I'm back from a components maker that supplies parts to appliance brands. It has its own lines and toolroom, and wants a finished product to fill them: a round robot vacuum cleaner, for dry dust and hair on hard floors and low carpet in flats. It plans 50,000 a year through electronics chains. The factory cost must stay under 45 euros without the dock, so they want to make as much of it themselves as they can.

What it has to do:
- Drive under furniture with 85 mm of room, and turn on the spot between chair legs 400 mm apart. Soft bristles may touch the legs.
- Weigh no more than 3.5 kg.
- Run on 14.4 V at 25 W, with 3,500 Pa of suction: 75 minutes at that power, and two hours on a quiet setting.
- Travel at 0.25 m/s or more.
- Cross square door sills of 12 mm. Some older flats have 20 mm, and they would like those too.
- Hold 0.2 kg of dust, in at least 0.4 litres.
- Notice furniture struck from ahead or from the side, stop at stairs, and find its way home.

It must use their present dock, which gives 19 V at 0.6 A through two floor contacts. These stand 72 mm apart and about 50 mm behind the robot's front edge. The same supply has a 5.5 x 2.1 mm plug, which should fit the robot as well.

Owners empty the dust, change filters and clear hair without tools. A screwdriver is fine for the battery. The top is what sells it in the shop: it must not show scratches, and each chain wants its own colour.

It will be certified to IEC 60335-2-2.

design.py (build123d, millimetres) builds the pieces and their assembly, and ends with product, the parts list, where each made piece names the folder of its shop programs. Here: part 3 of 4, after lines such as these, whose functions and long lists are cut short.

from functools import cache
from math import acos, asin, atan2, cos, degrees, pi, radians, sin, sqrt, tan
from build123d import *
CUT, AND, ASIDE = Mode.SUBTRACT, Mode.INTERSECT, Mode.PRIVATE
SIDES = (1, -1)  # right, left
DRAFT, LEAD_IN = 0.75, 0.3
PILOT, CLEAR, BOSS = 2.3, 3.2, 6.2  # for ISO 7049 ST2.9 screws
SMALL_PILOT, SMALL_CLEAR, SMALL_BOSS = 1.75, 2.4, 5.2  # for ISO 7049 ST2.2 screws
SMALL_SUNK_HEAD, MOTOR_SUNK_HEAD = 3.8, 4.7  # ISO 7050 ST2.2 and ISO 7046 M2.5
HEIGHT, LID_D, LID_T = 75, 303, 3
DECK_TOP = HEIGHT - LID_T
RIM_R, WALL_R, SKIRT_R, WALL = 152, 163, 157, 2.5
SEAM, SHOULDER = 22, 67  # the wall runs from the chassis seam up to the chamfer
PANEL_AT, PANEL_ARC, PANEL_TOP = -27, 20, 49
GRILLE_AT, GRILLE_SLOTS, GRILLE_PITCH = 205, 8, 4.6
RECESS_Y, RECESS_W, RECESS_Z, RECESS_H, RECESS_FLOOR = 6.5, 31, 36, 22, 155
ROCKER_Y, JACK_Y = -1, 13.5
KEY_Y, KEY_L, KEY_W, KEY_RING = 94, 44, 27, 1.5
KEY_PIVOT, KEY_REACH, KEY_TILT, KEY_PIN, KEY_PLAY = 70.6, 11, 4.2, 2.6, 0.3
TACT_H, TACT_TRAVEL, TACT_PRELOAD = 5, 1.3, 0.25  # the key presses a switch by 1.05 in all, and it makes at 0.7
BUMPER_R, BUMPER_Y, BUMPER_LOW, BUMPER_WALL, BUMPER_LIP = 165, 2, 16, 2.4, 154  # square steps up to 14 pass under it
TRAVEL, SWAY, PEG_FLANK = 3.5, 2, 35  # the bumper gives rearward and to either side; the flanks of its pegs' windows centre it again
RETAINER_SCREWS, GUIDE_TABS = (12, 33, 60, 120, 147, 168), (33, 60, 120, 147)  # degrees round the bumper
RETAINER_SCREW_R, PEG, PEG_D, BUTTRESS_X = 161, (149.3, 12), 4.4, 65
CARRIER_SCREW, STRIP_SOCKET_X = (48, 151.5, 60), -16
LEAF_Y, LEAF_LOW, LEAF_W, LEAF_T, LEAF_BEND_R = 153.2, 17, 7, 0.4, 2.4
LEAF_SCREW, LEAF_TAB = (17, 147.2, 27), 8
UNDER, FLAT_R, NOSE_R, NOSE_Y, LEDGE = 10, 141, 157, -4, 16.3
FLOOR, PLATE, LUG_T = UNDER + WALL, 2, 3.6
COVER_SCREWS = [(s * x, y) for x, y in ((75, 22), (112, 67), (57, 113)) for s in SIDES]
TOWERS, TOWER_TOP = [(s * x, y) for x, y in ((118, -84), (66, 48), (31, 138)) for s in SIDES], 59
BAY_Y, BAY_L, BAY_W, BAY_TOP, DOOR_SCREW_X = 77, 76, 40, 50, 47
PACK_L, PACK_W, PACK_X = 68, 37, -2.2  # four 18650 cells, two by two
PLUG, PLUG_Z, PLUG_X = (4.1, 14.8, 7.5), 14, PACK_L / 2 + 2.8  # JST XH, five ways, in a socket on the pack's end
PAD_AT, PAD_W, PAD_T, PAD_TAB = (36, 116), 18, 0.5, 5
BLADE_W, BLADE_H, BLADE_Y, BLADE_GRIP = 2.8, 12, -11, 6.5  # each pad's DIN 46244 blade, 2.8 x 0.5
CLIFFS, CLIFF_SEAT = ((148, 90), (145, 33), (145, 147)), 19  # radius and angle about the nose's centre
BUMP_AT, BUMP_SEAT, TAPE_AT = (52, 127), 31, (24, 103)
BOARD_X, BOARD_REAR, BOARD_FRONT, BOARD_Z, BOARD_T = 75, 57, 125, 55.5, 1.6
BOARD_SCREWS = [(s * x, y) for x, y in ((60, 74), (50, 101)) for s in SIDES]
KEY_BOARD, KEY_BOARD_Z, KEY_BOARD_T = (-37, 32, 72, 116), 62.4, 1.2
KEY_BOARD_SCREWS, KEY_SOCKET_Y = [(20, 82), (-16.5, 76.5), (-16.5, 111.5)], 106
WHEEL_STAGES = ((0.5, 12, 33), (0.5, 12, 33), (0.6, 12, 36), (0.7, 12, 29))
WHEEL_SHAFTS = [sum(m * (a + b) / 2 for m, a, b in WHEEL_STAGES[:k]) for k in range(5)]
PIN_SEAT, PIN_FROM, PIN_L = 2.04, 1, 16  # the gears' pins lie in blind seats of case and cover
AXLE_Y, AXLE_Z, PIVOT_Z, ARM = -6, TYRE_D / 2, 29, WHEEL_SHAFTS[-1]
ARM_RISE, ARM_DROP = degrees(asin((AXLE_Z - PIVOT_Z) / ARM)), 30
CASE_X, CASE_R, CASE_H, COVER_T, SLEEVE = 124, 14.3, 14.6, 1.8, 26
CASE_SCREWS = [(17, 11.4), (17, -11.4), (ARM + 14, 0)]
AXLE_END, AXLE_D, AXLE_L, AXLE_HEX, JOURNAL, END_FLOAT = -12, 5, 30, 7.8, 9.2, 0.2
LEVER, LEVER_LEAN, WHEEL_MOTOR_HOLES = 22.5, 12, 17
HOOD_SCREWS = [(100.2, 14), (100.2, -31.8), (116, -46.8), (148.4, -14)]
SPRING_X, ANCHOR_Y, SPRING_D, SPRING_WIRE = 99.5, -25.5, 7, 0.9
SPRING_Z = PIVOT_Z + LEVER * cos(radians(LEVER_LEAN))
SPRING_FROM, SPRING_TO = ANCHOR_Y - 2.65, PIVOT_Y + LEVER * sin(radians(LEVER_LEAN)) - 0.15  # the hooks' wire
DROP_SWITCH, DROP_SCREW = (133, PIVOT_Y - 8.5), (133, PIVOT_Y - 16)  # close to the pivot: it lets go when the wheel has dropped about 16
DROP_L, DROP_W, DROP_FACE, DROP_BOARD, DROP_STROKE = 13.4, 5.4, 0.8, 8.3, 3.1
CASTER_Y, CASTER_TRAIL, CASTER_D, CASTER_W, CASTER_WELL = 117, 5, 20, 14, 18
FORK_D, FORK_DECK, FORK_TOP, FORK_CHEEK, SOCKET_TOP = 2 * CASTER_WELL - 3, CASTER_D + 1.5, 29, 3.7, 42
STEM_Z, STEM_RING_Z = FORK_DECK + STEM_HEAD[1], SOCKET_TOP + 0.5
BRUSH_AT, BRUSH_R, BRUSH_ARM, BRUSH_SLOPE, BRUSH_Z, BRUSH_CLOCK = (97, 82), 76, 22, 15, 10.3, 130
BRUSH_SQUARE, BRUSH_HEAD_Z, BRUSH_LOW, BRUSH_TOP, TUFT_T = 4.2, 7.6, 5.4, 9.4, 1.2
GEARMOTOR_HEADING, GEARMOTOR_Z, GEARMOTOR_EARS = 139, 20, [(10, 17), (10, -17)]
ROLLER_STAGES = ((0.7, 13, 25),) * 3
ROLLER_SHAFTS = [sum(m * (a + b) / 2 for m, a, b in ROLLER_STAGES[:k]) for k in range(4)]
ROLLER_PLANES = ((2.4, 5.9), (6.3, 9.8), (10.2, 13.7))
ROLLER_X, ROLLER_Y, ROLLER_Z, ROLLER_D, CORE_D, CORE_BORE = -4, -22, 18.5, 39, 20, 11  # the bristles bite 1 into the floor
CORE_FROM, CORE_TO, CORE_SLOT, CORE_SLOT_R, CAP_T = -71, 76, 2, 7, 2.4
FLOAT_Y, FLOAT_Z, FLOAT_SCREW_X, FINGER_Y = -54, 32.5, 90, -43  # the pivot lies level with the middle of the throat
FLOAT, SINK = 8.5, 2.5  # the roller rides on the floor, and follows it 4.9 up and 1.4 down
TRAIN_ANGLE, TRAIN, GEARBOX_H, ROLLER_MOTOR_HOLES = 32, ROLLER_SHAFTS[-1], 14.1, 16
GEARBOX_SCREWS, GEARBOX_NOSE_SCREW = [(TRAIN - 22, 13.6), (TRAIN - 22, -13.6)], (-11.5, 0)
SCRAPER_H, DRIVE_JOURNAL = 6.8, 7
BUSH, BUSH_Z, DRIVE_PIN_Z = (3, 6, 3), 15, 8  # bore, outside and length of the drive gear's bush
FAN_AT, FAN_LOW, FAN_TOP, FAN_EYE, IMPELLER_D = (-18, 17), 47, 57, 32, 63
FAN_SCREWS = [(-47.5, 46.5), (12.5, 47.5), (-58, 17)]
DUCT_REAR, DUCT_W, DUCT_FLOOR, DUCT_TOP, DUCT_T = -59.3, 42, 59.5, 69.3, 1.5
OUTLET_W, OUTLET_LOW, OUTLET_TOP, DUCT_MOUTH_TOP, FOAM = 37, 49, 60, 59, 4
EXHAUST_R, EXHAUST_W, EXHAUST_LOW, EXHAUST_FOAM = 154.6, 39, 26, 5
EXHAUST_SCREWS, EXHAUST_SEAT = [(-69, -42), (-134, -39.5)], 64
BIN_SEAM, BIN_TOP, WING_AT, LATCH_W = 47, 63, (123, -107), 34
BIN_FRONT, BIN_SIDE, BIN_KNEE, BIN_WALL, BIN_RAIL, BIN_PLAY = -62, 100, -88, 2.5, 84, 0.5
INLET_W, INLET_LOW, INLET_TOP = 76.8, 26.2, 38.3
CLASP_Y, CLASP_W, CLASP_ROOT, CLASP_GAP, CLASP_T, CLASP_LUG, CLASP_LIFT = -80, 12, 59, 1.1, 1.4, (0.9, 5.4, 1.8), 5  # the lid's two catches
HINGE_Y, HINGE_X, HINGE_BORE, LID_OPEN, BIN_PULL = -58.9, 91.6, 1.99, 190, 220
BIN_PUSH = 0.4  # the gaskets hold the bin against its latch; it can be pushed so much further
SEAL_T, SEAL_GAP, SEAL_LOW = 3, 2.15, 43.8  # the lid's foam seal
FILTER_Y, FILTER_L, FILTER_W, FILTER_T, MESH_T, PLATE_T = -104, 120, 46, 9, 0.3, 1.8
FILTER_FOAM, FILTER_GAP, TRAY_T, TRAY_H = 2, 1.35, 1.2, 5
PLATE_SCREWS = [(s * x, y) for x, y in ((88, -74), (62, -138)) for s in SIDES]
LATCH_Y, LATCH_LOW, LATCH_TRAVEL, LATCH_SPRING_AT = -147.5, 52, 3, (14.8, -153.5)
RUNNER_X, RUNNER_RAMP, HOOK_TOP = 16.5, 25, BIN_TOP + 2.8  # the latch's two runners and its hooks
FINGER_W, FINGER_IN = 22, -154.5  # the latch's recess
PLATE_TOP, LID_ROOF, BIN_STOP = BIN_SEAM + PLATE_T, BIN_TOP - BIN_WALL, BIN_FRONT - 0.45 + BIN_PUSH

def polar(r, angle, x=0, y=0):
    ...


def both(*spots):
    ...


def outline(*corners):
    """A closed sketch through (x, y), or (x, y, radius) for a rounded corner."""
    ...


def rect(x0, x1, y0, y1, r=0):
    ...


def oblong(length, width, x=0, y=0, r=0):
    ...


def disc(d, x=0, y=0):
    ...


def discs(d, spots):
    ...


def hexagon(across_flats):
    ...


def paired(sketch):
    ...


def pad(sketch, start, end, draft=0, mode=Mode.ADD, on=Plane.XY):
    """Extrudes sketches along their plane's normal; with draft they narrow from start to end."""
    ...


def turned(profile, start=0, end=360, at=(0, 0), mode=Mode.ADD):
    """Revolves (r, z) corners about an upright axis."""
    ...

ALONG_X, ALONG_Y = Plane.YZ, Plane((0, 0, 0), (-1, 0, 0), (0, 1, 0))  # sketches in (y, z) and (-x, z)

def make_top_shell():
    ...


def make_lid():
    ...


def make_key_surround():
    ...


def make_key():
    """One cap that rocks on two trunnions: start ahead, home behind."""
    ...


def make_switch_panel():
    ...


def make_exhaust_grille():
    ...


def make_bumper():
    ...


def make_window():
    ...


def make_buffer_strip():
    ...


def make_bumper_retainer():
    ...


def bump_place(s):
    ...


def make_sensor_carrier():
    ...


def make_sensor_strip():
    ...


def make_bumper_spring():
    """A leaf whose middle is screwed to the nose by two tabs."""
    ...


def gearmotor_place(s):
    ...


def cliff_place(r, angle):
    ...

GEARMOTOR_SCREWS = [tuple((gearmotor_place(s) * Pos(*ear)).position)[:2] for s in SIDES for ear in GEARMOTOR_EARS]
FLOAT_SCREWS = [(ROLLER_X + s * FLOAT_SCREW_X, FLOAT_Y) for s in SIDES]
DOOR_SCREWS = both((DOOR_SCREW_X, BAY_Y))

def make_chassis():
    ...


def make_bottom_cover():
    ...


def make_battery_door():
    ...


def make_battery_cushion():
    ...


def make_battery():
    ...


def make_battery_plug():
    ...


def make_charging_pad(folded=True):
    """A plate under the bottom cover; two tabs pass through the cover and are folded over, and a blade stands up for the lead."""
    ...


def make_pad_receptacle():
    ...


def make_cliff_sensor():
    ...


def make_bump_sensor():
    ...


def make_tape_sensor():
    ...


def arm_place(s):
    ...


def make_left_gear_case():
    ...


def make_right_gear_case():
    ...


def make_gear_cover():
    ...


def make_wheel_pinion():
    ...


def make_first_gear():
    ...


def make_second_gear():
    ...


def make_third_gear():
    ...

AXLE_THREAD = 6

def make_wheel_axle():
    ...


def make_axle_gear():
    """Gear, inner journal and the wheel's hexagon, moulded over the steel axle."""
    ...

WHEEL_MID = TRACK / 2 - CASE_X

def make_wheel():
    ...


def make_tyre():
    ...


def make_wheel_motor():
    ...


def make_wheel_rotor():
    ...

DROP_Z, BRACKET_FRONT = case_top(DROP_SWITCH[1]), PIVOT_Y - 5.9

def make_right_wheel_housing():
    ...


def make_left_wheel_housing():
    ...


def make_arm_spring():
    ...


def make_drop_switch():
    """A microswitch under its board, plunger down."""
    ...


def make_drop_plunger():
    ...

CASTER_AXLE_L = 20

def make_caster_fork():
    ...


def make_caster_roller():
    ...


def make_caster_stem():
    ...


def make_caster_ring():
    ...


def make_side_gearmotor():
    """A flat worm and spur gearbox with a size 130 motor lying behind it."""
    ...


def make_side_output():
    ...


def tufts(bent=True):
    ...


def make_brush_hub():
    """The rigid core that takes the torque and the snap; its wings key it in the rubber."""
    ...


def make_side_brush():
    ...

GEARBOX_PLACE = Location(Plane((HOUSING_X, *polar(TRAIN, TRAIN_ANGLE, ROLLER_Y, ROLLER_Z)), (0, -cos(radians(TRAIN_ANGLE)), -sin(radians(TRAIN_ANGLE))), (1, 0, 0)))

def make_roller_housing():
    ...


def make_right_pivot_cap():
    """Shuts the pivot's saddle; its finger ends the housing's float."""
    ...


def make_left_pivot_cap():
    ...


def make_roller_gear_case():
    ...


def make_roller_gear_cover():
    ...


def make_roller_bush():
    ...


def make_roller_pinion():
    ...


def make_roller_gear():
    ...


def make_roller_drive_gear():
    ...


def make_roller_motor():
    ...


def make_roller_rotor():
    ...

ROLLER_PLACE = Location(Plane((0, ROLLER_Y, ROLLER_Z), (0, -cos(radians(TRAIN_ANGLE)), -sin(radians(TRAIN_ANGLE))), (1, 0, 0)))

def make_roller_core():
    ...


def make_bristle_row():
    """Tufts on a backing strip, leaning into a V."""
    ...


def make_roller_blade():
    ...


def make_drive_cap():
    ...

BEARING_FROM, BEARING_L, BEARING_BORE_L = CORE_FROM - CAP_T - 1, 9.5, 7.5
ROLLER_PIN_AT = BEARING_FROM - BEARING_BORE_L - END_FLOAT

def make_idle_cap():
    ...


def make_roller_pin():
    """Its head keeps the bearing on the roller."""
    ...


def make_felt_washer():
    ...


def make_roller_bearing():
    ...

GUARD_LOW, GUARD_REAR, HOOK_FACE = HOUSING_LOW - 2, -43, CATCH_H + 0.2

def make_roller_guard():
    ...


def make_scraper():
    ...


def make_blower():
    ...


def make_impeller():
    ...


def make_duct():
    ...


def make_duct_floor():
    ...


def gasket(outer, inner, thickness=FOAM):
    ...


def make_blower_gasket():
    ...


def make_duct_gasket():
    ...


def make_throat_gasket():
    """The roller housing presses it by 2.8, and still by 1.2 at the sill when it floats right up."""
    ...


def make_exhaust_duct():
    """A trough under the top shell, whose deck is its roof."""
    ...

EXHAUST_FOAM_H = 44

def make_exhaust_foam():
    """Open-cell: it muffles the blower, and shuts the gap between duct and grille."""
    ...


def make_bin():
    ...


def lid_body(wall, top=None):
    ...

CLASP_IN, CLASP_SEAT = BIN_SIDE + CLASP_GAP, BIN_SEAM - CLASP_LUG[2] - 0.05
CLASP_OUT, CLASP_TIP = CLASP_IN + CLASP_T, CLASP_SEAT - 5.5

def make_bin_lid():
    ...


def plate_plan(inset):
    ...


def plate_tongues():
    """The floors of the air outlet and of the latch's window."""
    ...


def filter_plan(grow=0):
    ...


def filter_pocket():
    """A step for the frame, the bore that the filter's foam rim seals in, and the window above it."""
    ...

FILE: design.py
def make_filter_plate():
    """Closes the lid from below; its skirt carries the lid's seal, and its collar holds the filters."""
    edge = BIN_WALL + SEAL_GAP
    with BuildPart() as plate:
        pad(plate_plan(edge), BIN_SEAM, PLATE_TOP)
        pad(plate_plan(edge), BIN_SEAM, SEAL_LOW, 0.55)
        pad(plate_plan(edge + 1.2), SEAL_LOW, BIN_SEAM, DRAFT, CUT)
        add([tongue & lid_body(0) for tongue in pad(plate_tongues(), BIN_SEAM, PLATE_TOP, mode=ASIDE).solids()])
        pad(Pos(0, FILTER_Y) * filter_plan(FILTER_GAP + TRAY_T + 2), PLATE_TOP, BIN_SEAM + TRAY_H + 1.8, DRAFT)
        pad(Pos(0, FILTER_Y) * filter_plan(FILTER_GAP + 1.8), PLATE_TOP, BIN_SEAM + FILTER_T + 1.5, DRAFT)
        add(filter_pocket(), mode=CUT)
        pad(discs(LATCH_SPRING_D - 1.3, both(LATCH_SPRING_AT)), PLATE_TOP, PLATE_TOP + 2.5, 3)
        pad(discs(SMALL_CLEAR, PLATE_SCREWS), BIN_SEAM, PLATE_TOP, mode=CUT)
    return plate.part


def make_lid_seal():
    """Spans the seam between tub and lid from inside."""
    edge = BIN_WALL + SEAL_GAP
    outer = plate_plan(edge - SEAL_T).face()
    outer = outer.fillet_2d(2.5, outer.vertices())
    with BuildPart() as seal:
        pad(outer, SEAL_LOW + 1.6, PLATE_TOP)
        pad(outer, SEAL_LOW + 1.6, SEAL_LOW, 35)
        pad(plate_plan(edge), SEAL_LOW, PLATE_TOP, mode=CUT)
        pad(plate_tongues(), BIN_SEAM, PLATE_TOP, mode=CUT)  # where they press it down
    return seal.part


def make_filter_frame():
    """A tray that carries the mesh and pushes over the HEPA filter's foam rim; both come out by its two tabs."""
    with BuildPart() as frame:
        pad(filter_plan(FILTER_GAP + TRAY_T + 2), -1.8, 0)
        pad(filter_plan(FILTER_GAP + TRAY_T), 0, TRAY_H, 0.55)
        pad(filter_plan(FILTER_GAP), TRAY_H, 0, 0.55, CUT)
        pad([oblong(35, FILTER_W - 8, 38.5 * k, 0, 3) for k in (-1, 0, 1)], -1.8, 0, 1, CUT)
        pad(filter_plan(0.2), -MESH_T, 0, mode=CUT)
        pad(paired(oblong(1.8, 18, FILTER_L / 2 - 1.5, r=0.8)), -1.8, -9, 1)
    return frame.part


def make_mesh():
    with BuildPart() as mesh:
        pad(filter_plan(), 0, MESH_T)
    return mesh.part


def make_hepa_filter():
    pleats = [(3 * k - FILTER_L / 2 + 1.5, 0.5 if k % 2 else FILTER_T - 1.2) for k in range(FILTER_L // 3)]
    with BuildPart() as cassette:
        pad(filter_plan() - oblong(FILTER_L - 6, FILTER_W - 7), 0, FILTER_T)
        pad(outline(*pleats, *[(x, z + 0.8) for x, z in reversed(pleats)]), -FILTER_W / 2 + 1, FILTER_W / 2 - 1, on=ALONG_Y)
    return cassette.part


def make_hepa_rim():
    return gasket(filter_plan(FILTER_FOAM), filter_plan(), FILTER_T)


LATCH_TOP = LID_ROOF - 0.02


def make_latch():
    """A finger in its recess presses it down, so that its two hooks leave the top shell's rim, and draws the bin out by the lip."""
    half, recess, cheek, rim = LATCH_W / 2, FINGER_W / 2, BIN_TOP - 0.1, WALL_R - WALL - 0.55
    hook = outline((-170, cheek), (FINGER_IN + 0.6, cheek), (FINGER_IN + 0.55, BIN_TOP + 0.2), (FINGER_IN - 3.9, HOOK_TOP), (-170, HOOK_TOP))
    ramp = outline((LATCH_Y, cheek), (LATCH_Y, HEIGHT), (LATCH_Y - (HEIGHT - cheek) / tan(radians(RUNNER_RAMP)), HEIGHT))
    with BuildPart() as latch:
        pad(rect(-half - 2, half + 2, -170, LATCH_Y), LATCH_LOW, LATCH_TOP, DRAFT)
        # the runners stand up through the lid's roof and keep it from cocking; their ramps press it down as the bin goes in
        pad(paired(rect(RUNNER_X, half + 2, -170, LATCH_Y)), LATCH_LOW, HOOK_TOP, DRAFT)
        pad(ramp, -half - 2, half + 2, mode=CUT, on=ALONG_X)
        pad(disc(2 * (WALL_R - BIN_WALL - 0.6)), LATCH_LOW, HOOK_TOP, DRAFT, AND)
        add(pad(rect(-half, half, -170, FINGER_IN + 0.75), LATCH_LOW, cheek, DRAFT, ASIDE) & pad(disc(2 * WALL_R - 0.5), LATCH_LOW, cheek, DRAFT, ASIDE))
        add(pad(hook, 0.2 - half, half - 0.2, mode=ASIDE, on=ALONG_X) & pad(disc(2 * rim), cheek, HEIGHT, DRAFT, ASIDE))
        pad(rect(-recess, recess, -170, FINGER_IN + 1), HEIGHT, LATCH_TOP, DRAFT, CUT)
        pad(rect(-recess + 0.2, recess - 0.2, -170, FINGER_IN), LATCH_TOP, LATCH_LOW + 2.8, DRAFT, CUT)
        pad(rect(-recess + 0.3, recess - 0.3, -161, FINGER_IN - 0.1), LATCH_LOW + 2.8, LATCH_LOW + 1.6, DRAFT, CUT)
        # coring and the springs' pegs
        right = [(recess + 1.2, FINGER_IN + 1.5), (recess + 1.2, -157.6), (half + 0.4, -157.6), (half + 0.4, LATCH_Y - 1.6)]
        pad(outline(*right, *[(-x, y) for x, y in reversed(right)]), LATCH_LOW, LATCH_TOP - 1.6, DRAFT, CUT)
        pad(paired(rect(recess + 1.2, half - 1.3, -160.3, -156.2)), LATCH_LOW, cheek - 1.2, DRAFT, CUT)
        pad(discs(LATCH_SPRING_D - 1.3, both(LATCH_SPRING_AT)), LATCH_TOP - 1.6, LATCH_TOP - 4, 3)
    return latch.part


LATCH_SPRING_D, LATCH_SPRING_WIRE, LATCH_SPRING_L = 4.5, 0.35, LATCH_TOP - 1.6 - PLATE_TOP


def make_latch_spring():
    with BuildPart() as spring:
        pad(disc(LATCH_SPRING_D) - disc(LATCH_SPRING_D - 2 * LATCH_SPRING_WIRE), 0, LATCH_SPRING_L)
    return spring.part


# Boards, switches and fasteners

def make_main_board():
    with BuildPart() as board:
        pad(rect(-BOARD_X, BOARD_X, BOARD_REAR, BOARD_FRONT) - discs(CLEAR, BOARD_SCREWS), 0, BOARD_T)
    return board.part


def make_key_board():
    with BuildPart() as board:
        pad(rect(*KEY_BOARD) - discs(SMALL_CLEAR, KEY_BOARD_SCREWS), 0, KEY_BOARD_T)
    return board.part


def make_tact_switch():
    with BuildPart() as switch:
        pad(oblong(6, 6), 0, 3.4)
        pad(disc(3.5), 0.8, 3.4, mode=CUT)
    return switch.part


def make_tact_plunger():
    with BuildPart() as plunger:
        pad(disc(3.4), 2, TACT_H - TACT_PRELOAD)
    return plunger.part


def make_main_switch():
    with BuildPart() as switch:  # rocker and snap wings are one with the case
        pad(oblong(15, 10.5), 0, 1.5)
        pad(oblong(13.5, 8.5), 0, -9)
        pad(outline((-5.5, 1.5), (5.5, 1.5), (5.5, 4.6), (0, 2.8), (-5.5, 2.4)), -3.5, 3.5, on=ALONG_Y)
        pad(paired(oblong(0.6, 3.5, 2.5)), -9, -13)
    return switch.part


def make_jack():
    with BuildPart() as jack:
        turned([(0, -13), (3.25, -13), (3.25, -8), (4, -8), (4, 0), (5, 0), (5, 2), (2.85, 2), (2.85, -7), (1, -7), (1, 0), (0, 0)])
    return jack.part


def make_jack_nut():
    with BuildPart() as nut:
        pad(hexagon(10) - disc(8), 0, 2)
    return nut.part


def pan_screw(d, length, head, high, point):
    with BuildPart() as screw:
        turned([(0, -length), (d / 2 - 0.4 * min(point, d), -length), (d / 2, -length + point), (d / 2, 0), (head / 2, 0), (head / 2, 0.55 * high), (0.32 * head, high), (0, high)])
        pad([oblong(0.55 * head, 0.12 * head), oblong(0.12 * head, 0.55 * head)], high, 0.45 * high, mode=CUT)
    return screw.part


def sunk_screw(d, length, head, point):
    """Its origin is the middle of the head's top."""
    with BuildPart() as screw:
        turned([(0, -length), (d / 2 - 0.4 * min(point, d), -length), (d / 2, -length + point), (d / 2, (d - head) / 2), (head / 2, 0), (0, 0)])
        pad([oblong(0.5 * head, 0.12 * head), oblong(0.12 * head, 0.5 * head)], 0, -0.25 * head, mode=CUT)
    return screw.part


def tapping_screw(d, length):
    return pan_screw(d, length, 1.9 * d, 0.83 * d, 0.8 * d)


def dowel(d, length):
    with BuildPart() as pin:
        turned([(0, 0), (0.4 * d, 0), (d / 2, d / 10), (d / 2, length - d / 10), (0.4 * d, length), (0, length)])
    return pin.part


def spring_pin(d, length):
    with BuildPart() as pin:
        add(dowel(d, length))
        pad(disc(0.6 * d), 0, length, mode=CUT)
    return pin.part


# Where things stand

def down(spots, z):
    return [Pos(x, y, z) for x, y in spots]


def up(spots, z):
    return [Pos(x, y, z) * FLIP for x, y in spots]


def spot(place, x=0, y=0, z=0):
    return list((place * Pos(x, y, z)).position)


FLIP, HERE = Rot(180, 0, 0), Pos(0, 0, 0)
NAMES = {1: "right", -1: "left"}
ARMS = {s: arm_place(s) for s in SIDES}
BUMPER, MODULE = Pos(0, BUMPER_Y), Pos(ROLLER_X, 0)
GEARBOX, ROLLER = MODULE * GEARBOX_PLACE, MODULE * ROLLER_PLACE
PANEL, GRILLE = Rot(0, 0, PANEL_AT), Rot(0, 0, GRILLE_AT)
ROCKER = PANEL * Location(Plane((RECESS_FLOOR, ROCKER_Y, RECESS_Z), (0, 0, 1), (1, 0, 0)))
JACK = PANEL * Location(Plane((RECESS_FLOOR, JACK_Y, RECESS_Z), (0, 0, 1), (1, 0, 0)))
BRUSHES = {s: Pos(s * BRUSH_AT[0], BRUSH_AT[1]) * Rot(0, 0, 90 + s * (BRUSH_CLOCK - 90)) for s in SIDES}
CASTER_AXLE = Location(Plane((0, CASTER_Y - CASTER_TRAIL, CASTER_D / 2), (0, 1, 0), (1, 0, 0)))
KEY_SWITCHES = [Pos(0, KEY_Y + s * KEY_REACH, KEY_BOARD_Z + KEY_BOARD_T) for s in SIDES]
BUMP_SENSORS = {s: Pos(0, 0, BUMP_SEAT) * bump_place(s) for s in SIDES}
RECEPTACLES = {s: Pos(s * PAD_AT[0], PAD_AT[1] + BLADE_Y + PAD_T / 2, UNDER - PLATE + BLADE_H - BLADE_GRIP) for s in SIDES}
PACK_Z = BAY_TOP - PACK_W
BATTERY_PLUG = Pos(PACK_X + PLUG_X, BAY_Y, PACK_Z + PLUG_Z)

# Screws by size and by what they hold
SCREWS = {
    "Shell screw": {"tower": up(TOWERS, TOWER_TOP - 2), "hood": down(both(*HOOD_SCREWS), PIVOT_Z + LUG_T), "gearmotor": down(GEARMOTOR_SCREWS, GEARMOTOR_Z + 6),
                    "bump": down(both(BUMP_AT), BUMP_SEAT + 1.2), "cap": down(FLOAT_SCREWS, FLOAT_Z + LUG_T), "board": down(BOARD_SCREWS, BOARD_Z + BOARD_T), "door": up(DOOR_SCREWS, UNDER - PLATE + 2.6)},
    "Wheel screw": {NAMES[s]: [ARMS[s] * Pos(ARM, 0, AXLE_END - 1.8) * FLIP] for s in SIDES},
    "Duct screw": {"duct": down(FAN_SCREWS, DUCT_FLOOR + 1.8)},
    "Small screw": {**{f"{NAMES[s]} arm": [ARMS[s] * p for p in down(CASE_SCREWS, CASE_H + COVER_T)] for s in SIDES},
                    "gearbox": [GEARBOX * Pos(*GEARBOX_NOSE_SCREW, GEARBOX_H + COVER_T)], "leaf": down(both(LEAF_SCREW[:2]), LEAF_SCREW[2] + LEAF_T),
                    "key board": up(KEY_BOARD_SCREWS, KEY_BOARD_Z), "plate": up(PLATE_SCREWS, BIN_SEAM), "cover": up(COVER_SCREWS, UNDER), "drop": down(both(DROP_SCREW), DROP_Z + DROP_BOARD + 1.2),
                    "carrier": [Pos(x, CARRIER_SCREW[1] - 1.8, z) * Rot(90, 0, 0) for x, z in both(CARRIER_SCREW[::2])],
                    "exhaust": up(EXHAUST_SCREWS, EXHAUST_SEAT - 1.8)},
    "Retainer screw": {"retainer": up([polar(RETAINER_SCREW_R, a, 0, BUMPER_Y) for a in RETAINER_SCREWS], BUMPER_LOW - 1.9)},
    "Gearbox screw": {"gearbox": [GEARBOX * p for p in down(GEARBOX_SCREWS, GEARBOX_H + COVER_T)]},
    "Wheel motor screw": {NAMES[s]: [ARMS[s] * Pos(0, k * WHEEL_MOTOR_HOLES / 2, 2) for k in SIDES] for s in SIDES},
    "Roller motor screw": {"motor": [GEARBOX * Pos(0, k * ROLLER_MOTOR_HOLES / 2, 1.9) for k in SIDES]},
    "Gear pin": {**{NAMES[s]: [ARMS[s] * Pos(x, 0, PIN_FROM) for x in WHEEL_SHAFTS[1:4]] for s in SIDES}, "gearbox": [GEARBOX * Pos(x, 0, PIN_FROM) for x in ROLLER_SHAFTS[1:3]]},
}


def places(kind):
    return [place for group in SCREWS[kind].values() for place in group]


def named(kind, group):
    """The names of the copies in one group."""
    first = sum(len(g) for g in list(SCREWS[kind].values())[:list(SCREWS[kind]).index(group)])
    return [f"{kind}-{first + k + 1}" for k in range(len(SCREWS[kind][group]))]


def copies(piece, count):
    return [f"{piece}-{k + 1}" for k in range(count)]


# The main board's sockets: middle of the mouth, the way it faces, JST series and pins
SOCKETS = {
    **{f"{NAMES[s]} {name}": (s * BOARD_X, y, 90 - 90 * s, series, pins) for s in SIDES for name, y, series, pins in (("wheel", 68, "PH", 6), ("drop", 82.5, "GH", 2), ("cliff", 92, "GH", 4))},
    **{f"{NAMES[s]} {name}": (s * x, BOARD_FRONT, 90, series, pins) for s in SIDES for name, x, series, pins in (("brush", 57, "PH", 3), ("bump", 45, "GH", 4))},
    "switch": (BOARD_X, 104, 0, "PH", 2), "jack": (BOARD_X, 116, 0, "PH", 2), "fan": (-BOARD_X, 106, 180, "PH", 4),
    "roller": (36, BOARD_REAR, 270, "XH", 2), "battery": (50, BOARD_REAR, 270, "XH", 5),
    "strip": (-17, BOARD_FRONT, 90, "GH", 9), "front cliff": (-3.5, BOARD_FRONT, 90, "GH", 4), "tape": (7, BOARD_FRONT, 90, "GH", 3), "pads": (17.5, BOARD_FRONT, 90, "PH", 2),
    "keys": (46, 84, 90, "GH", 8),
}


def lead(socket, body, start, way, bends, colours=None, terminals=None):
    """A wire for each pin, side by side, from a part on that body, through the bends, into their socket on the main board."""
    x, y, facing, series, pins = SOCKETS[socket]
    colours = colours or (*("red", "yellow", "white", "blue", "green", "orange", "grey", "brown")[:pins - 1], "black")
    d = {"XH": 1.6, "PH": 1.3, "GH": 0.9}[series]
    points = [Vector(*p) for p in (start, *bends, (*polar(-0.8, facing, x, y), BOARD_Z + BOARD_T + 2.2))]
    ways = [w.normalized() for w in (Vector(*way), *[(b - a).normalized() + (c - b).normalized() for a, b, c in zip(points, points[1:], points[2:])], Vector(*polar(-1, facing)))]
    across = [Vector(*polar(1, facing + 90))]
    for w in ways[-2::-1]:
        across.insert(0, (across[0] - w * across[0].dot(w)).normalized())
    wires = []
    for k, colour in enumerate(colours):
        run = [p + side * (d + 0.1) * (k - (len(colours) - 1) / 2) for p, side in zip(points, across)]
        run[0] = Vector(terminals[k]) if terminals else run[0]
        wires += [{"d": d, "finish": f"{colour} plastic", "through": [["frame" if n else body, list(p), list(w)] for n, (p, w) in enumerate(zip(run, ways))]}]
    return wires


if __name__ == "__main__":
    shell_screw, duct_screw, small_screw, gearbox_screw = tapping_screw(2.9, 9.5), tapping_screw(2.9, 13), tapping_screw(2.2, 6.5), tapping_screw(2.2, 22)
    wheel_motor_screw, wheel_screw = pan_screw(3, 5, 5.6, 2.4, 0.4), pan_screw(3, 6, 5.6, 2.4, 0.4)
    roller_motor_screw, retainer_screw = sunk_screw(2.5, 5, MOTOR_SUNK_HEAD, 0.3), sunk_screw(2.2, 6.5, SMALL_SUNK_HEAD, 1.8)
    short_pin, hinge_pin, wheel_axle, receptacle, latch_spring = dowel(2, PIN_L), spring_pin(2, 16), make_wheel_axle(), make_pad_receptacle(), make_latch_spring()
    gear_cover, wheel_motor, wheel_rotor, wheel_pinion = make_gear_cover(), make_wheel_motor(), make_wheel_rotor(), make_wheel_pinion()
    wheel_gears, axle_gear, tyre = (make_first_gear(), make_second_gear(), make_third_gear()), make_axle_gear(), make_tyre()
    arm_spring, drop_switch, drop_plunger = make_arm_spring(), make_drop_switch(), make_drop_plunger()
    gearmotor, side_output, side_brush = make_side_gearmotor(), make_side_output(), make_side_brush()
    roller_gear, bristle_row, blade = make_roller_gear(), make_bristle_row(), make_roller_blade()
    charging_pad, cliff_sensor, bump_sensor, tact_switch, tact_plunger = make_charging_pad(), make_cliff_sensor(), make_bump_sensor(), make_tact_switch(), make_tact_plunger()
    throat_z = (INLET_LOW + INLET_TOP) / 2

    assembly = Compound(children=[
        HERE * make_chassis(),  # Chassis-1
        HERE * make_top_shell(),  # Top shell-1
        Pos(0, 0, DECK_TOP) * make_lid(),  # Glass lid-1
        Pos(0, KEY_Y, DECK_TOP) * make_key_surround(),  # Key surround-1
        Pos(0, KEY_Y, KEY_PIVOT) * make_key(),  # Key-1
        Pos(0, 0, KEY_BOARD_Z) * make_key_board(),  # Key board-1
        *[place * tact_switch for place in KEY_SWITCHES],  # Key switch
        *[place * tact_plunger for place in KEY_SWITCHES],  # Key switch plunger
        PANEL * make_switch_panel(),  # Switch panel-1
        GRILLE * make_exhaust_grille(),  # Exhaust grille-1
        ROCKER * make_main_switch(),  # Main switch-1
        JACK * make_jack(),  # Charging jack-1
        JACK * Pos(0, 0, -3.6) * make_jack_nut(),  # Jack nut-1
        BUMPER * make_bumper(),  # Bumper-1
        BUMPER * make_window(),  # Window-1
        BUMPER * make_buffer_strip(),  # Buffer strip-1
        BUMPER * make_bumper_retainer(),  # Bumper retainer-1
        BUMPER * make_sensor_carrier(),  # Sensor carrier-1
        BUMPER * make_sensor_strip(),  # Infrared sensor strip-1
        HERE * make_bumper_spring(),  # Bumper spring-1
        *[place * bump_sensor for place in BUMP_SENSORS.values()],  # Bump sensor
        *[Pos(0, 0, CLIFF_SEAT) * cliff_place(*c) * cliff_sensor for c in CLIFFS],  # Cliff sensor
        Pos(*TAPE_AT, FLOOR) * make_tape_sensor(),  # Tape sensor-1
        *[place * charging_pad for place in down(both(PAD_AT), UNDER - PLATE)],  # Charging pad
        *[place * receptacle for place in RECEPTACLES.values()],  # Pad receptacle
        Pos(0, 0, UNDER - PLATE) * make_bottom_cover(),  # Bottom cover-1
        Pos(PACK_X, BAY_Y, PACK_Z) * make_battery(),  # Battery-1
        BATTERY_PLUG * make_battery_plug(),  # Battery plug-1
        Pos(0, 0, UNDER - PLATE) * make_battery_door(),  # Battery door-1
        Pos(0, BAY_Y, UNDER) * make_battery_cushion(),  # Battery cushion-1
        Pos(0, 0, BOARD_Z) * make_main_board(),  # Main board-1
        ARMS[1] * make_right_gear_case(),  # Right gear case-1
        ARMS[-1] * make_left_gear_case(),  # Left gear case-1
        *[ARMS[s] * gear_cover for s in SIDES],  # Gear cover
        *[ARMS[s] * wheel_motor for s in SIDES],  # Wheel motor
        *[ARMS[s] * wheel_rotor for s in SIDES],  # Wheel motor rotor
        *[ARMS[s] * wheel_pinion for s in SIDES],  # Wheel pinion
        *[ARMS[s] * Pos(WHEEL_SHAFTS[1], 0) * wheel_gears[0] for s in SIDES],  # First gear
        *[ARMS[s] * Pos(WHEEL_SHAFTS[2], 0) * wheel_gears[1] for s in SIDES],  # Second gear
        *[ARMS[s] * Pos(WHEEL_SHAFTS[3], 0) * wheel_gears[2] for s in SIDES],  # Third gear
        *[ARMS[s] * Pos(ARM, 0) * axle_gear for s in SIDES],  # Axle gear
        *[ARMS[s] * Pos(ARM, 0) * wheel_axle for s in SIDES],  # Wheel axle
        *[ARMS[s] * Pos(ARM, 0, WHEEL_MID) * make_wheel() for s in SIDES],  # Wheel
        *[ARMS[s] * Pos(ARM, 0, WHEEL_MID) * tyre for s in SIDES],  # Tyre
        HERE * make_right_wheel_housing(),  # Right wheel housing-1
        HERE * make_left_wheel_housing(),  # Left wheel housing-1
        *[Pos(s * SPRING_X, SPRING_FROM, SPRING_Z) * Rot(-90, 0, 0) * arm_spring for s in SIDES],  # Arm spring
        *[place * drop_switch for place in down(both(DROP_SWITCH), DROP_Z)],  # Drop switch
        *[place * drop_plunger for place in down(both(DROP_SWITCH), DROP_Z)],  # Drop switch plunger
        Pos(0, CASTER_Y) * make_caster_fork(),  # Caster fork-1
        CASTER_AXLE * make_caster_roller(),  # Caster roller-1
        CASTER_AXLE * Pos(0, 0, -CASTER_AXLE_L / 2) * dowel(3, CASTER_AXLE_L),  # Caster axle-1
        Pos(0, CASTER_Y, STEM_Z) * FLIP * make_caster_stem(),  # Caster stem-1
        Pos(0, CASTER_Y, STEM_RING_Z) * make_caster_ring(),  # Caster ring-1
        *[gearmotor_place(s) * gearmotor for s in SIDES],  # Side gearmotor
        *[BRUSHES[s] * Pos(0, 0, GEARMOTOR_Z) * side_output for s in SIDES],  # Side gearmotor shaft
        *[BRUSHES[s] * make_brush_hub() for s in SIDES],  # Brush hub
        *[BRUSHES[s] * side_brush for s in SIDES],  # Side brush
        *[BRUSHES[s] * tuft for s in SIDES for tuft in tufts()],  # Bristle tuft
        MODULE * make_roller_housing(),  # Roller housing-1
        MODULE * make_right_pivot_cap(),  # Right pivot cap-1
        MODULE * make_left_pivot_cap(),  # Left pivot cap-1
        MODULE * make_roller_guard(),  # Roller guard-1
        MODULE * Pos(0, GUARD_REAR + 0.06, SCRAPER_H / 2 + 0.03) * Rot(91, 0, 0) * make_scraper(),  # Scraper-1
        GEARBOX * make_roller_gear_case(),  # Roller gear case-1
        GEARBOX * make_roller_gear_cover(),  # Roller gear cover-1
        GEARBOX * make_roller_motor(),  # Roller motor-1
        GEARBOX * make_roller_rotor(),  # Roller motor rotor-1
        GEARBOX * make_roller_pinion(),  # Roller pinion-1
        *[GEARBOX * Pos(ROLLER_SHAFTS[k + 1], 0, ROLLER_PLANES[k][0] - ROLLER_PLANES[0][0]) * roller_gear for k in range(2)],  # Roller gear
        GEARBOX * Pos(TRAIN, 0) * make_roller_drive_gear(),  # Roller drive gear-1
        GEARBOX * Pos(TRAIN, 0, DRIVE_PIN_Z) * dowel(BUSH[0], 10),  # Drive gear pin-1
        GEARBOX * Pos(TRAIN, 0, BUSH_Z) * make_roller_bush(),  # Roller bush-1
        ROLLER * make_roller_core(),  # Roller core-1
        *[ROLLER * Rot(0, 0, a) * bristle_row for a in (0, 180)],  # Bristle row
        *[ROLLER * Rot(0, 0, a) * Location(Plane((CORE_SLOT / 2, CORE_SLOT_R, CORE_FROM), (0, 0, 1), (-1, 0, 0))) * blade for a in (0, 180)],  # Roller blade
        ROLLER * Pos(0, 0, CORE_TO) * make_drive_cap(),  # Drive cap-1
        ROLLER * Pos(0, 0, CORE_FROM) * FLIP * make_idle_cap(),  # Idle cap-1
        ROLLER * Pos(0, 0, ROLLER_PIN_AT) * FLIP * make_roller_pin(),  # Roller pin-1
        ROLLER * Pos(0, 0, BEARING_FROM) * make_felt_washer(),  # Felt washer-1
        Pos(ROLLER_X + BEARING_FROM, ROLLER_Y, ROLLER_Z) * Rot(0, -90, 0) * make_roller_bearing(),  # Roller bearing-1
        Pos(*FAN_AT, FAN_LOW) * make_blower(),  # Blower-1
        Pos(*FAN_AT, FAN_LOW) * make_impeller(),  # Blower impeller-1
        Pos(*FAN_AT, DUCT_FLOOR - DUCT_T - 1.5) * make_blower_gasket(),  # Blower gasket-1
        HERE * make_duct_floor(),  # Duct floor-1
        HERE * make_duct(),  # Duct-1
        Pos(0, DUCT_REAR, (OUTLET_LOW + DUCT_MOUTH_TOP) / 2) * Rot(90, 0, 0) * make_duct_gasket(),  # Duct gasket-1
        HERE * make_exhaust_duct(),  # Exhaust duct-1
        GRILLE * Location(Plane((EXHAUST_R - 0.4, 0, EXHAUST_LOW - 2 + EXHAUST_FOAM_H / 2), (0, 1, 0), (1, 0, 0))) * make_exhaust_foam(),  # Exhaust filter foam-1
        HERE * make_bin(),  # Bin-1
        Pos(ROLLER_X, BIN_FRONT - (BIN_SEAM - throat_z) * tan(radians(DRAFT)), throat_z) * Rot(-90, 0, 0) * make_throat_gasket(),  # Throat gasket-1
        HERE * make_bin_lid(),  # Bin lid-1
        *[Pos(s * (HINGE_X - 8), HINGE_Y, BIN_SEAM) * Rot(0, 90 * s, 0) * hinge_pin for s in SIDES],  # Hinge pin
        HERE * make_filter_plate(),  # Filter plate-1
        HERE * make_lid_seal(),  # Lid seal-1
        Pos(0, FILTER_Y, BIN_SEAM) * make_filter_frame(),  # Filter frame-1
        Pos(0, FILTER_Y, BIN_SEAM - MESH_T) * make_mesh(),  # Mesh prefilter-1
        Pos(0, FILTER_Y, BIN_SEAM) * make_hepa_filter(),  # HEPA filter-1
        Pos(0, FILTER_Y, BIN_SEAM) * make_hepa_rim(),  # HEPA foam rim-1
        HERE * make_latch(),  # Latch-1
        *[place * latch_spring for place in down(both(LATCH_SPRING_AT), PLATE_TOP)],  # Latch spring
        *[place * shell_screw for place in places("Shell screw")],  # Shell screw
        *[place * duct_screw for place in places("Duct screw")],  # Duct screw
        *[place * small_screw for place in places("Small screw")],  # Small screw
        *[place * retainer_screw for place in places("Retainer screw")],  # Retainer screw
        *[place * wheel_screw for place in places("Wheel screw")],  # Wheel screw
        *[place * gearbox_screw for place in places("Gearbox screw")],  # Gearbox screw
        *[place * wheel_motor_screw for place in places("Wheel motor screw")],  # Wheel motor screw
        *[place * roller_motor_screw for place in places("Roller motor screw")],  # Roller motor screw
        *[place * short_pin for place in places("Gear pin")],  # Gear pin
    ])

    X, Y, Z = [1, 0, 0], [0, 1, 0], [0, 0, 1]
    LEFT, REAR, BELOW = [-1, 0, 0], [0, -1, 0], [0, 0, -1]
    BLACK, GLOSS, SMOKE, WHITE, ORANGE = "#1b1c1e plastic", "#101113 plastic", "#55585a plastic", "#ecebe4 plastic", "#c8553a plastic"

    def made(material, finish, *names, **more):
        return {name: {"folder": name.lower().replace(" ", "_"), "material": material, "finish": finish, **more} for name in names}

    def bought(what, material, finish, grams, **more):
        return {"bought": what, "material": material, "finish": finish, "grams": grams, **more}

    def face_holes(d, pitch, apart):
        return [{"male": False, "d": d, "pitch": pitch, "from": [0, s * apart / 2, 0], "to": [0, s * apart / 2, -3.5]} for s in SIDES]

    def hinge(name, on, at, axis, **more):
        return {"name": name, "type": "hinge", "on": on, "moves": name, "at": at, "axis": axis, **more}

    def slide(name, on, at, axis, travel, **more):
        return {"name": name, "type": "slide", "on": on, "moves": name, "at": at, "axis": axis, "range": travel, **more}

    def put(names, way=None, travel=40, **more):
        return {"put": [names] if isinstance(names, str) else names, **({"from": way, "travel": travel} if way else {}), **more}

    def group(name, *steps):
        return {"group": name, "steps": list(steps)}

    WHEEL_MOTOR_NAME = "DC motor 370, 12 V 3 W 5000 rpm, with Hall encoder"
    ROLLER_MOTOR_NAME = "DC motor 385, 12 V 6 W 8500 rpm"
    SIDE_MOTOR_NAME = "side brush gear motor 12 V 1 W, gearbox 50:1, 150 rpm, with felt washer"
    BLOWER_NAME = "blower fan with brushless motor 14.4 V 18 W, 20000 rpm, 3500 Pa, with driver and two ball bearings"
    KEY_SWITCH_NAME = "long-travel tactile switch 6 x 6 x 5, 1.3 mm stroke, 12 V 50 mA"
    DROP_SWITCH_NAME = "long-stroke microswitch 13.4 x 5.4 x 7.5 on a board, 2.7 mm overtravel, 30 V 0.1 A"
    FILTER_NAME = "pleated HEPA filter cassette 120 x 46 x 9 with foam rim"
    pieces = {
        **made("ABS", GLOSS, "Top shell", "Bumper"),
        **made("ABS", BLACK, "Bottom cover", "Switch panel", "Exhaust grille", "Bumper retainer", "Sensor carrier", "Wheel",
               "Right wheel housing", "Left wheel housing", "Roller housing", "Right pivot cap", "Left pivot cap", "Roller guard",
               "Drive cap", "Idle cap", "Duct", "Duct floor", "Exhaust duct", "Brush hub"),
        **made("PC-ABS V0", BLACK, "Chassis", "Battery door"), **made("PA6-GF30", BLACK, "Right gear case", "Left gear case", "Gear cover", "Roller gear case", "Roller gear cover"),
        **made("ABS", "chrome", "Key surround"), **made("ABS", "#dcdde0 paint", "Key"), **made("ABS", ORANGE, "Latch", "Roller core"),
        **made("ABS", "#7fa6c9 plastic", "Filter plate", "Filter frame"), **made("PC", "#07080a plastic", "Window"), **made("PC", SMOKE, "Bin", "Bin lid"),
        **made("acetal (POM)", WHITE, "Wheel pinion", "Second gear", "Axle gear", "Roller pinion", "Roller drive gear", "Roller bearing"), **made("acetal (POM)", BLACK, "Caster fork"),
        **made("PA6", WHITE, "First gear", "Third gear", "Roller gear"), **made("PA6", BLACK, "Caster roller"),
        **made("TPE", "#4a4c4e rubber", "Tyre"), **made("TPE", "black rubber", "Side brush"), **made("rubber EPDM", "black rubber", "Buffer strip", "Scraper", "Roller blade", "Duct gasket", "Throat gasket"),
        **made("foam", "black foam", "Battery cushion", "Blower gasket", "Exhaust filter foam"), **made("felt", "grey felt", "Felt washer"),
        **made("stainless spring steel 301", "stainless steel", "Bumper spring", flexible=True), **made("spring steel", "spring steel", "Arm spring"), **made("stainless steel 304", "stainless steel", "Latch spring"),
        **made("brass C260", "nickel", "Charging pad", set=True), **made("cold-heading steel C10C", "zinc steel", "Caster stem", "Roller pin"),
        **made("FR4", "green", "Main board", "Key board"),
        "Glass lid": bought("toughened glass 303 x 3, back-printed blue", "glass", "#364f60 paint", 533),
        "Battery": bought("lithium-ion battery pack 14.4 V 2600 mAh, 7 A, four 18650 cells with protection board and thermistor", "PVC", "#2f62b5 plastic", 200),
        "Battery plug": bought("keyed plug JST XHP-5, 3 A a contact", "PA6", WHITE, 0.4),
        "Pad receptacle": bought("insulated push-on receptacle DIN 46245, 2.8 x 0.5", "brass", "#c23b30 plastic", 0.3),
        "Wheel motor": bought(WHEEL_MOTOR_NAME, "steel", "zinc steel", 38, threads=face_holes(3, 0.5, WHEEL_MOTOR_HOLES)),
        "Wheel motor rotor": bought(WHEEL_MOTOR_NAME, "steel", "steel", 18),
        "Roller motor": bought(ROLLER_MOTOR_NAME, "steel", "zinc steel", 52, threads=face_holes(2.5, 0.45, ROLLER_MOTOR_HOLES)),
        "Roller motor rotor": bought(ROLLER_MOTOR_NAME, "steel", "steel", 26),
        "Side gearmotor": bought(SIDE_MOTOR_NAME, "ABS", BLACK, 36), "Side gearmotor shaft": bought(SIDE_MOTOR_NAME, "acetal (POM)", WHITE, 3),
        "Blower": bought(BLOWER_NAME, "PBT-GF30", BLACK, 100), "Blower impeller": bought(BLOWER_NAME, "PBT-GF30", "#8b8d90 plastic", 35),
        "Drop switch": bought(DROP_SWITCH_NAME, "PBT-GF30", BLACK, 1.2), "Drop switch plunger": bought(DROP_SWITCH_NAME, "acetal (POM)", WHITE, 0.05),
        "Key switch": bought(KEY_SWITCH_NAME, "PBT-GF30", BLACK, 0.2), "Key switch plunger": bought(KEY_SWITCH_NAME, "PBT-GF30", BLACK, 0.05),
        "Main switch": bought("rocker switch KCD11, 24 V 3 A, snap-in", "PA6", "#3c3e40 plastic", 2),
        "Charging jack": {"bought": "JACK 5.5x2.1", "finish": BLACK},
        "Jack nut": bought("panel nut M8 x 1, 10 across flats", "brass", "nickel", 0.6, threads=[{"male": False, "d": 8, "pitch": 1, "from": [0, 0, 0], "to": [0, 0, 2]}]),
        "Infrared sensor strip": bought("infrared sensor strip 3.3 V, seven obstacle pairs and two dock receivers on a flexible circuit", "PET", "#2b2117 plastic", 14),
        "Cliff sensor": bought("infrared cliff sensor 3.3 V", "PC", GLOSS, 2), "Bump sensor": bought("slotted optical switch 3.3 V, 5 mm gap, on a board", "PC", GLOSS, 1.5),
        "Tape sensor": bought("Hall sensor module 3.3 V", "FR4", "green", 0.4),
        "Bristle tuft": bought("tuft of nylon bristles", "PA6", BLACK, 0.3), "Bristle row": bought("nylon strip brush", "PA6", "#2a2b2d plastic", 5),
        "Lid seal": bought("self-adhesive EPDM sponge profile 3 x 5, one edge bevelled, 0.6 m", "foam", "grey foam", 1.5),
        "Mesh prefilter": bought("polyester filter mesh", "fabric", "#d9d9d4 fabric", 0.6), "HEPA filter": bought(FILTER_NAME, "paper", "white", 12), "HEPA foam rim": bought(FILTER_NAME, "foam", "black foam", 0.6),
        "Shell screw": {"bought": "TAPPING 2.9x9.5"}, "Duct screw": {"bought": "TAPPING 2.9x13"}, "Small screw": {"bought": "TAPPING 2.2x6.5"}, "Gearbox screw": {"bought": "TAPPING 2.2x22"},
        "Retainer screw": bought("countersunk tapping screw ISO 7050, ST2.2 x 6.5", "steel", "zinc steel", 0.15, threads=[{"male": True, "d": 2.2, "pitch": -0.8, "from": [0, 0, -1], "to": [0, 0, -6.5]}]),
        # the machine screws go in with thread locker
        "Wheel motor screw": {"bought": "ISO7045 M3x5"}, "Wheel screw": {"bought": "ISO7045 M3x6"},
        "Roller motor screw": bought("countersunk screw ISO 7046, M2.5 x 5", "steel", "zinc steel", 0.2, threads=[{"male": True, "d": 2.5, "pitch": 0.45, "from": [0, 0, -1.2], "to": [0, 0, -5]}]),
        "Wheel axle": bought("hardened dowel pin with M3 thread DIN 7979 C, 5 x 30", "steel", "steel", 4.2,
                             threads=[{"male": False, "d": 3, "pitch": 0.5, "from": [0, 0, AXLE_END], "to": [0, 0, AXLE_END + AXLE_THREAD]}]),
        "Drive gear pin": {"bought": "ISO2338 3x10"}, "Roller bush": bought("oil-filled sintered bronze bush ISO 2795, 3 x 6 x 3", "bronze", "bronze", 0.4),
        "Gear pin": {"bought": "ISO2338 2x16"}, "Hinge pin": bought("light-duty coiled spring pin ISO 8751, 2 x 16", "stainless steel", "stainless steel", 0.25),
        "Caster axle": bought("dowel pin 3 x 20, knurled for 3 at one end", "stainless steel", "stainless steel", 1.1), "Caster ring": {"bought": "ORING 3.2x0.7"},
    }

    roller_parts = ["Roller core-1", *copies("Bristle row", 2), *copies("Roller blade", 2), "Drive cap-1", "Idle cap-1", "Roller pin-1", "Felt washer-1", "Roller drive gear-1", "Drive gear pin-1"]
    bodies = {
        "frame": ["Chassis-1"],
        "bumper": ["Bumper-1", "Window-1", "Buffer strip-1", "Bumper retainer-1", "Sensor carrier-1", "Infrared sensor strip-1", *named("Small screw", "carrier"), *named("Retainer screw", "retainer")],
        "key": ["Key-1"], "start switch": ["Key switch plunger-1"], "home switch": ["Key switch plunger-2"],
        "caster": ["Caster fork-1", "Caster axle-1", "Caster stem-1", "Caster ring-1"], "caster roller": ["Caster roller-1"], "fan": ["Blower impeller-1"],
        "roller housing": ["Roller housing-1", "Roller guard-1", "Scraper-1", "Roller gear case-1", "Roller gear cover-1", "Roller motor-1", "Roller bearing-1", "Roller bush-1",
                           *named("Small screw", "gearbox"), *named("Gearbox screw", "gearbox"), *named("Roller motor screw", "motor"), *named("Gear pin", "gearbox")],
        "roller": roller_parts, "roller rotor": ["Roller motor rotor-1", "Roller pinion-1"], "roller gear 1": ["Roller gear-1"], "roller gear 2": ["Roller gear-2"],
        "bin": ["Bin-1", "Throat gasket-1", *copies("Hinge pin", 2)], "latch": ["Latch-1"],
        "bin lid": ["Bin lid-1", "Filter plate-1", "Lid seal-1", "Filter frame-1", "Mesh prefilter-1", "HEPA filter-1", "HEPA foam rim-1", *copies("Latch spring", 2), *named("Small screw", "plate")],
    }
    joins = [
        ["Glass lid-1", "Top shell-1", "glue"], ["Key surround-1", "Top shell-1", "glue"], ["Switch panel-1", "Top shell-1", "glue"], ["Exhaust grille-1", "Top shell-1", "glue"],
        ["Main switch-1", "Switch panel-1", "snap"], *[[name, "Key board-1", "solder"] for name in copies("Key switch", 2)],
        ["Window-1", "Bumper-1", "glue"], ["Buffer strip-1", "Bumper-1", "glue"], ["Infrared sensor strip-1", "Sensor carrier-1", "glue"],
        *[[name, "Chassis-1", "snap"] for name in copies("Cliff sensor", 3)],
        *[[name, "Bottom cover-1", "stake"] for name in copies("Charging pad", 2)],
        *[[*pair, "press"] for pair in zip(copies("Pad receptacle", 2), copies("Charging pad", 2))],
        ["Tape sensor-1", "Chassis-1", "glue"], ["Battery cushion-1", "Battery door-1", "glue"], ["Battery plug-1", "Battery-1", "press"],
        ["Caster axle-1", "Caster fork-1", "press"], ["Caster stem-1", "Caster fork-1", "press"],
        ["Roller guard-1", "Roller housing-1", "snap"], ["Scraper-1", "Roller guard-1", "glue"], ["Roller pinion-1", "Roller motor rotor-1", "press"],
        *[[name, "Roller core-1", "glue"] for name in (*copies("Bristle row", 2), *copies("Roller blade", 2), "Drive cap-1", "Idle cap-1")], ["Roller pin-1", "Idle cap-1", "press"],
        ["Drive gear pin-1", "Roller drive gear-1", "press"], ["Roller bush-1", "Roller gear cover-1", "press"], ["Exhaust filter foam-1", "Exhaust duct-1", "glue"],
        ["Blower gasket-1", "Duct floor-1", "glue"], ["Duct-1", "Duct floor-1", "glue"], ["Duct gasket-1", "Duct-1", "glue"], ["Throat gasket-1", "Bin-1", "glue"],
        *[[name, "Bin-1", "press"] for name in copies("Hinge pin", 2)], ["Bin lid-1", "Bin-1", "snap"], ["Lid seal-1", "Filter plate-1", "glue"], ["Mesh prefilter-1", "Filter frame-1", "glue"],
        ["HEPA foam rim-1", "Filter plate-1", "press"], ["HEPA foam rim-1", "Filter frame-1", "press"],
    ]
    limbs = [{"name": f"{NAMES[s]} catch", "of": "Bin lid-1", "at": [s * (CLASP_IN + CLASP_T / 2), CLASP_Y, CLASP_ROOT], "axis": [0, -s, 0], "range": [0, CLASP_LIFT],
              "box": [[min(xs), CLASP_Y - CLASP_W / 2 - 1, CLASP_TIP - 1], [max(xs), CLASP_Y + CLASP_W / 2 + 1, CLASP_ROOT]]} for s in SIDES for xs in [(s * (BIN_SIDE + 0.05), s * (BIN_SIDE + 5))]]
    catches_open = {limb["name"]: CLASP_LIFT for limb in limbs}
    joints = [
        slide("bumper", "frame", [0, BUMPER_R, SEAM], REAR, [0, TRAVEL]),  # struck from the side it also sways and yaws in its pegs' windows
        hinge("key", "frame", [0, KEY_Y, KEY_PIVOT], X, range=[-KEY_TILT, KEY_TILT], holds_by="hand"),
        *[slide(name, "frame", spot(place), BELOW, [-TACT_PRELOAD, TACT_TRAVEL - TACT_PRELOAD]) for name, place in zip(("start switch", "home switch"), KEY_SWITCHES)],
        hinge("caster", "frame", [0, CASTER_Y, FORK_TOP], Z), hinge("caster roller", "caster", spot(CASTER_AXLE), X),
        hinge("fan", "frame", [*FAN_AT, FAN_LOW], BELOW),
        hinge("roller housing", "frame", [ROLLER_X, FLOAT_Y, FLOAT_Z], X, range=[-SINK, FLOAT], lifted=True),
        hinge("roller", "roller housing", spot(ROLLER), LEFT),  # it sweeps rearward, up the guard's ramp
        *[hinge(name, "roller housing", spot(GEARBOX, x, 0, 6), LEFT) for name, x in zip(("roller rotor", "roller gear 1", "roller gear 2"), ROLLER_SHAFTS)],
        slide("bin", "frame", [0, BIN_KNEE, FLOOR], REAR, [-BIN_PUSH, BIN_PULL], comes_out=True, after={"latch": LATCH_TRAVEL}),
        hinge("bin lid", "bin", [0, HINGE_Y, BIN_SEAM], LEFT, range=[0, LID_OPEN], holds_by=["Bin lid-1", "Bin-1"], after={"bin": BIN_PULL, **catches_open}),
        slide("latch", "bin lid", [0, LATCH_SPRING_AT[1], LATCH_LOW], BELOW, [0, LATCH_TRAVEL]),
    ]
    stops = [
        {"joint": "bumper", "at": 0, "between": ["Bumper retainer-1", "Chassis-1"]}, {"joint": "bumper", "at": TRAVEL, "between": ["Bumper-1", "Chassis-1"]},
        *[{"joint": "key", "at": s * KEY_TILT, "between": ["Key-1", "Top shell-1"]} for s in SIDES],
        {"joint": "roller housing", "at": -SINK, "between": ["Roller housing-1", "Chassis-1"]}, {"joint": "roller housing", "at": FLOAT, "between": ["Roller housing-1", "Right pivot cap-1"]},
        {"joint": "bin", "at": -BIN_PUSH, "between": ["Bin-1", "Chassis-1"]},
        {"joint": "bin lid", "at": 0, "between": ["Bin lid-1", "Bin-1"]}, {"joint": "bin lid", "at": LID_OPEN, "between": ["Bin lid-1", "Bin-1"]},
        {"joint": "latch", "at": 0, "between": ["Latch-1", "Bin lid-1"]}, {"joint": "latch", "at": LATCH_TRAVEL, "between": ["Latch-1", "Filter plate-1"]},
    ]

    def gear_train(joint_names, stages, gear_pairs):
        """Each shaft follows the next one, out to the driven joint."""
        return [{"follows": a, "drive": b, "ratio": -stage[2] / stage[1], "between": list(pair)} for a, b, stage, pair in zip(joint_names, joint_names[1:], stages, zip(gear_pairs, gear_pairs[1:]))]

    couples = gear_train(("roller rotor", "roller gear 1", "roller gear 2", "roller"), ROLLER_STAGES, ("Roller pinion-1", "Roller gear-1", "Roller gear-2", "Roller drive gear-1"))
    followers = [{"joint": name, "between": [plunger, "Key-1"], "toward": -1} for name, plunger in zip(("start switch", "home switch"), copies("Key switch plunger", 2))]
    springs = [{"copy": name, "from": ["bin lid", [*at, PLATE_TOP]], "to": ["latch", [*at, PLATE_TOP + LATCH_SPRING_L]]} for name, at in zip(copies("Latch spring", 2), both(LATCH_SPRING_AT))]
    drives = [
        {"joint": "roller", "by": ["Roller motor-1", "Roller motor rotor-1"], "rated": 0.04, "peak": 0.12, "speed": 7200},
        {"joint": "fan", "by": ["Blower-1", "Blower impeller-1"], "rated": 0.007, "peak": 0.012, "speed": 120000},
    ]
    wheel_modules, side_drives, side_brushes = [], [], []

    for n, s in enumerate(SIDES, 1):
        side, out, inward = NAMES[s], [s, 0, 0], [-s, 0, 0]
        case, housing = f"{side.title()} gear case-1", f"{side.title()} wheel housing-1"
        gears = [f"{name}-{n}" for name in ("Wheel pinion", "First gear", "Second gear", "Third gear", "Axle gear")]
        shafts = [f"{side} {name}" for name in ("rotor", "gear 1", "gear 2", "gear 3", "wheel")]
        bristles = copies("Bristle tuft", 4)[2 * n - 2:2 * n]
        bodies |= {
            f"{side} arm": [case, f"Gear cover-{n}", f"Wheel motor-{n}", *named("Small screw", f"{side} arm"), *named("Wheel motor screw", side), *named("Gear pin", side)],
            shafts[0]: [f"Wheel motor rotor-{n}", gears[0]], **{shaft: [gear] for shaft, gear in zip(shafts[1:4], gears[1:4])},
            shafts[4]: [gears[4], f"Wheel axle-{n}", f"Wheel-{n}", f"Tyre-{n}", *named("Wheel screw", side)],
            f"{side} drop switch": [f"Drop switch plunger-{n}"], f"{side} brush": [f"Side gearmotor shaft-{n}", f"Brush hub-{n}", f"Side brush-{n}", *bristles],
        }
        joins += [[gears[0], f"Wheel motor rotor-{n}", "press"], [f"Wheel-{n}", gears[4], "press"], [f"Tyre-{n}", f"Wheel-{n}", "overmould"], [gears[4], f"Wheel axle-{n}", "overmould"],
                  [f"Brush hub-{n}", f"Side gearmotor shaft-{n}", "snap"], *[[f"Side brush-{n}", insert, "overmould"] for insert in (f"Brush hub-{n}", *bristles)]]
        joints += [hinge(f"{side} arm", "frame", spot(ARMS[s]), X, range=[0, ARM_DROP], lifted=True),
                   *[hinge(shaft, f"{side} arm", spot(ARMS[s], x, 0, WHEEL_MID if x == ARM else 6), LEFT) for shaft, x in zip(shafts, WHEEL_SHAFTS)],
                   slide(f"{side} drop switch", "frame", [s * DROP_SWITCH[0], DROP_SWITCH[1], DROP_Z], BELOW, [-0.4, DROP_STROKE]),
                   hinge(f"{side} brush", "frame", spot(BRUSHES[s], z=BRUSH_TOP), [0, 0, s])]
        stops += [{"joint": f"{side} arm", "at": at, "between": [case, housing]} for at in (0, ARM_DROP)]
        couples += gear_train(shafts, WHEEL_STAGES, gears)
        followers += [{"joint": f"{side} drop switch", "between": [f"Drop switch plunger-{n}", case], "toward": 1}]
        springs += [{"copy": f"Arm spring-{n}", "from": ["frame", [s * SPRING_X, SPRING_FROM, SPRING_Z]], "to": [f"{side} arm", [s * SPRING_X, SPRING_TO, SPRING_Z]]}]
        drives += [{"joint": shafts[4], "by": [f"Wheel motor-{n}", f"Wheel motor rotor-{n}"], "rated": 0.11, "peak": 0.45, "speed": 510},
                   {"joint": f"{side} brush", "by": [f"Side gearmotor-{n}", f"Side gearmotor shaft-{n}"], "rated": 0.03, "peak": 0.08, "speed": 900}]
        wheel_modules += [
            group(f"{side} wheel", put(f"Wheel-{n}"), put(f"Tyre-{n}", out, 20)), group(f"{side} axle", put(f"Wheel axle-{n}"), put(gears[4], inward, 30)),
            group(f"{side} arm", put(case), put([f"Wheel motor-{n}", f"Wheel motor rotor-{n}"], inward), put(named("Wheel motor screw", side), out, 25), put(gears[0], out, 20),
                  put(named("Gear pin", side), out, 20), *[put(gear, out, 35) for gear in (gears[1], gears[2], f"@{side} axle", gears[3])], put(f"Gear cover-{n}", out, 15), put(named("Small screw", f"{side} arm"), out, 12),
                  put(f"@{side} wheel", inward, 60), put(named("Wheel screw", side), inward, 20)),
            put(f"@{side} arm", Z, 70),
            group(f"{side} housing", put(housing), put([f"Drop switch-{n}", f"Drop switch plunger-{n}"], Z, 30), put(named("Small screw", "drop")[n - 1], Z, 15)),
            put(f"@{side} housing", Z, 50)]
        side_drives += [put([f"Side gearmotor-{n}", f"Side gearmotor shaft-{n}"], Z, 65)]
        side_brushes += [group(f"{side} brush", put([f"Brush hub-{n}", *bristles]), put(f"Side brush-{n}", Z, 20)), put(f"@{side} brush", BELOW, 25)]

    order = [
        put("Chassis-1"), put([*copies("Cliff sensor", 3), "Tape sensor-1"], Z, 55),
        group("cover", put("Bottom cover-1"), put(copies("Charging pad", 2), BELOW, 15)), put("@cover", BELOW, 20), put(named("Small screw", "cover"), BELOW, 20), put(copies("Pad receptacle", 2), Z, 50),
        group("caster", put("Caster fork-1"), put("Caster stem-1", BELOW, 45), put("Caster ring-1", Z, 10), put("Caster roller-1", BELOW, 25), put("Caster axle-1", X, 30)), put("@caster", BELOW, 45),
        *wheel_modules, put(named("Shell screw", "hood"), Z, 50), put(copies("Arm spring", 2), Z, 25),
        *side_drives, put(named("Shell screw", "gearmotor"), Z), put(copies("Bump sensor", 2), Z), put(named("Shell screw", "bump"), Z), put("Bumper spring-1", Z, 50), put(named("Small screw", "leaf"), Z),
        group("drive gear", put("Roller drive gear-1"), put("Drive gear pin-1", X, 15)), group("roller cover", put("Roller gear cover-1"), put("Roller bush-1", X, 10)),
        group("roller drive", put("Roller gear case-1"), put(["Roller motor-1", "Roller motor rotor-1"], LEFT, 20), put(named("Roller motor screw", "motor"), X, 25), put("Roller pinion-1", X, 20),
              put(named("Gear pin", "gearbox"), X, 20), put("Roller gear-1", X, 20), put("Roller gear-2", X, 20), put("@drive gear", X, 30), put("@roller cover", X, 15),
              put(named("Small screw", "gearbox"), X, 12)),
        group("roller module", put("Roller housing-1"), put("@roller drive", X, 50), put(named("Gearbox screw", "gearbox"), X, 30)),
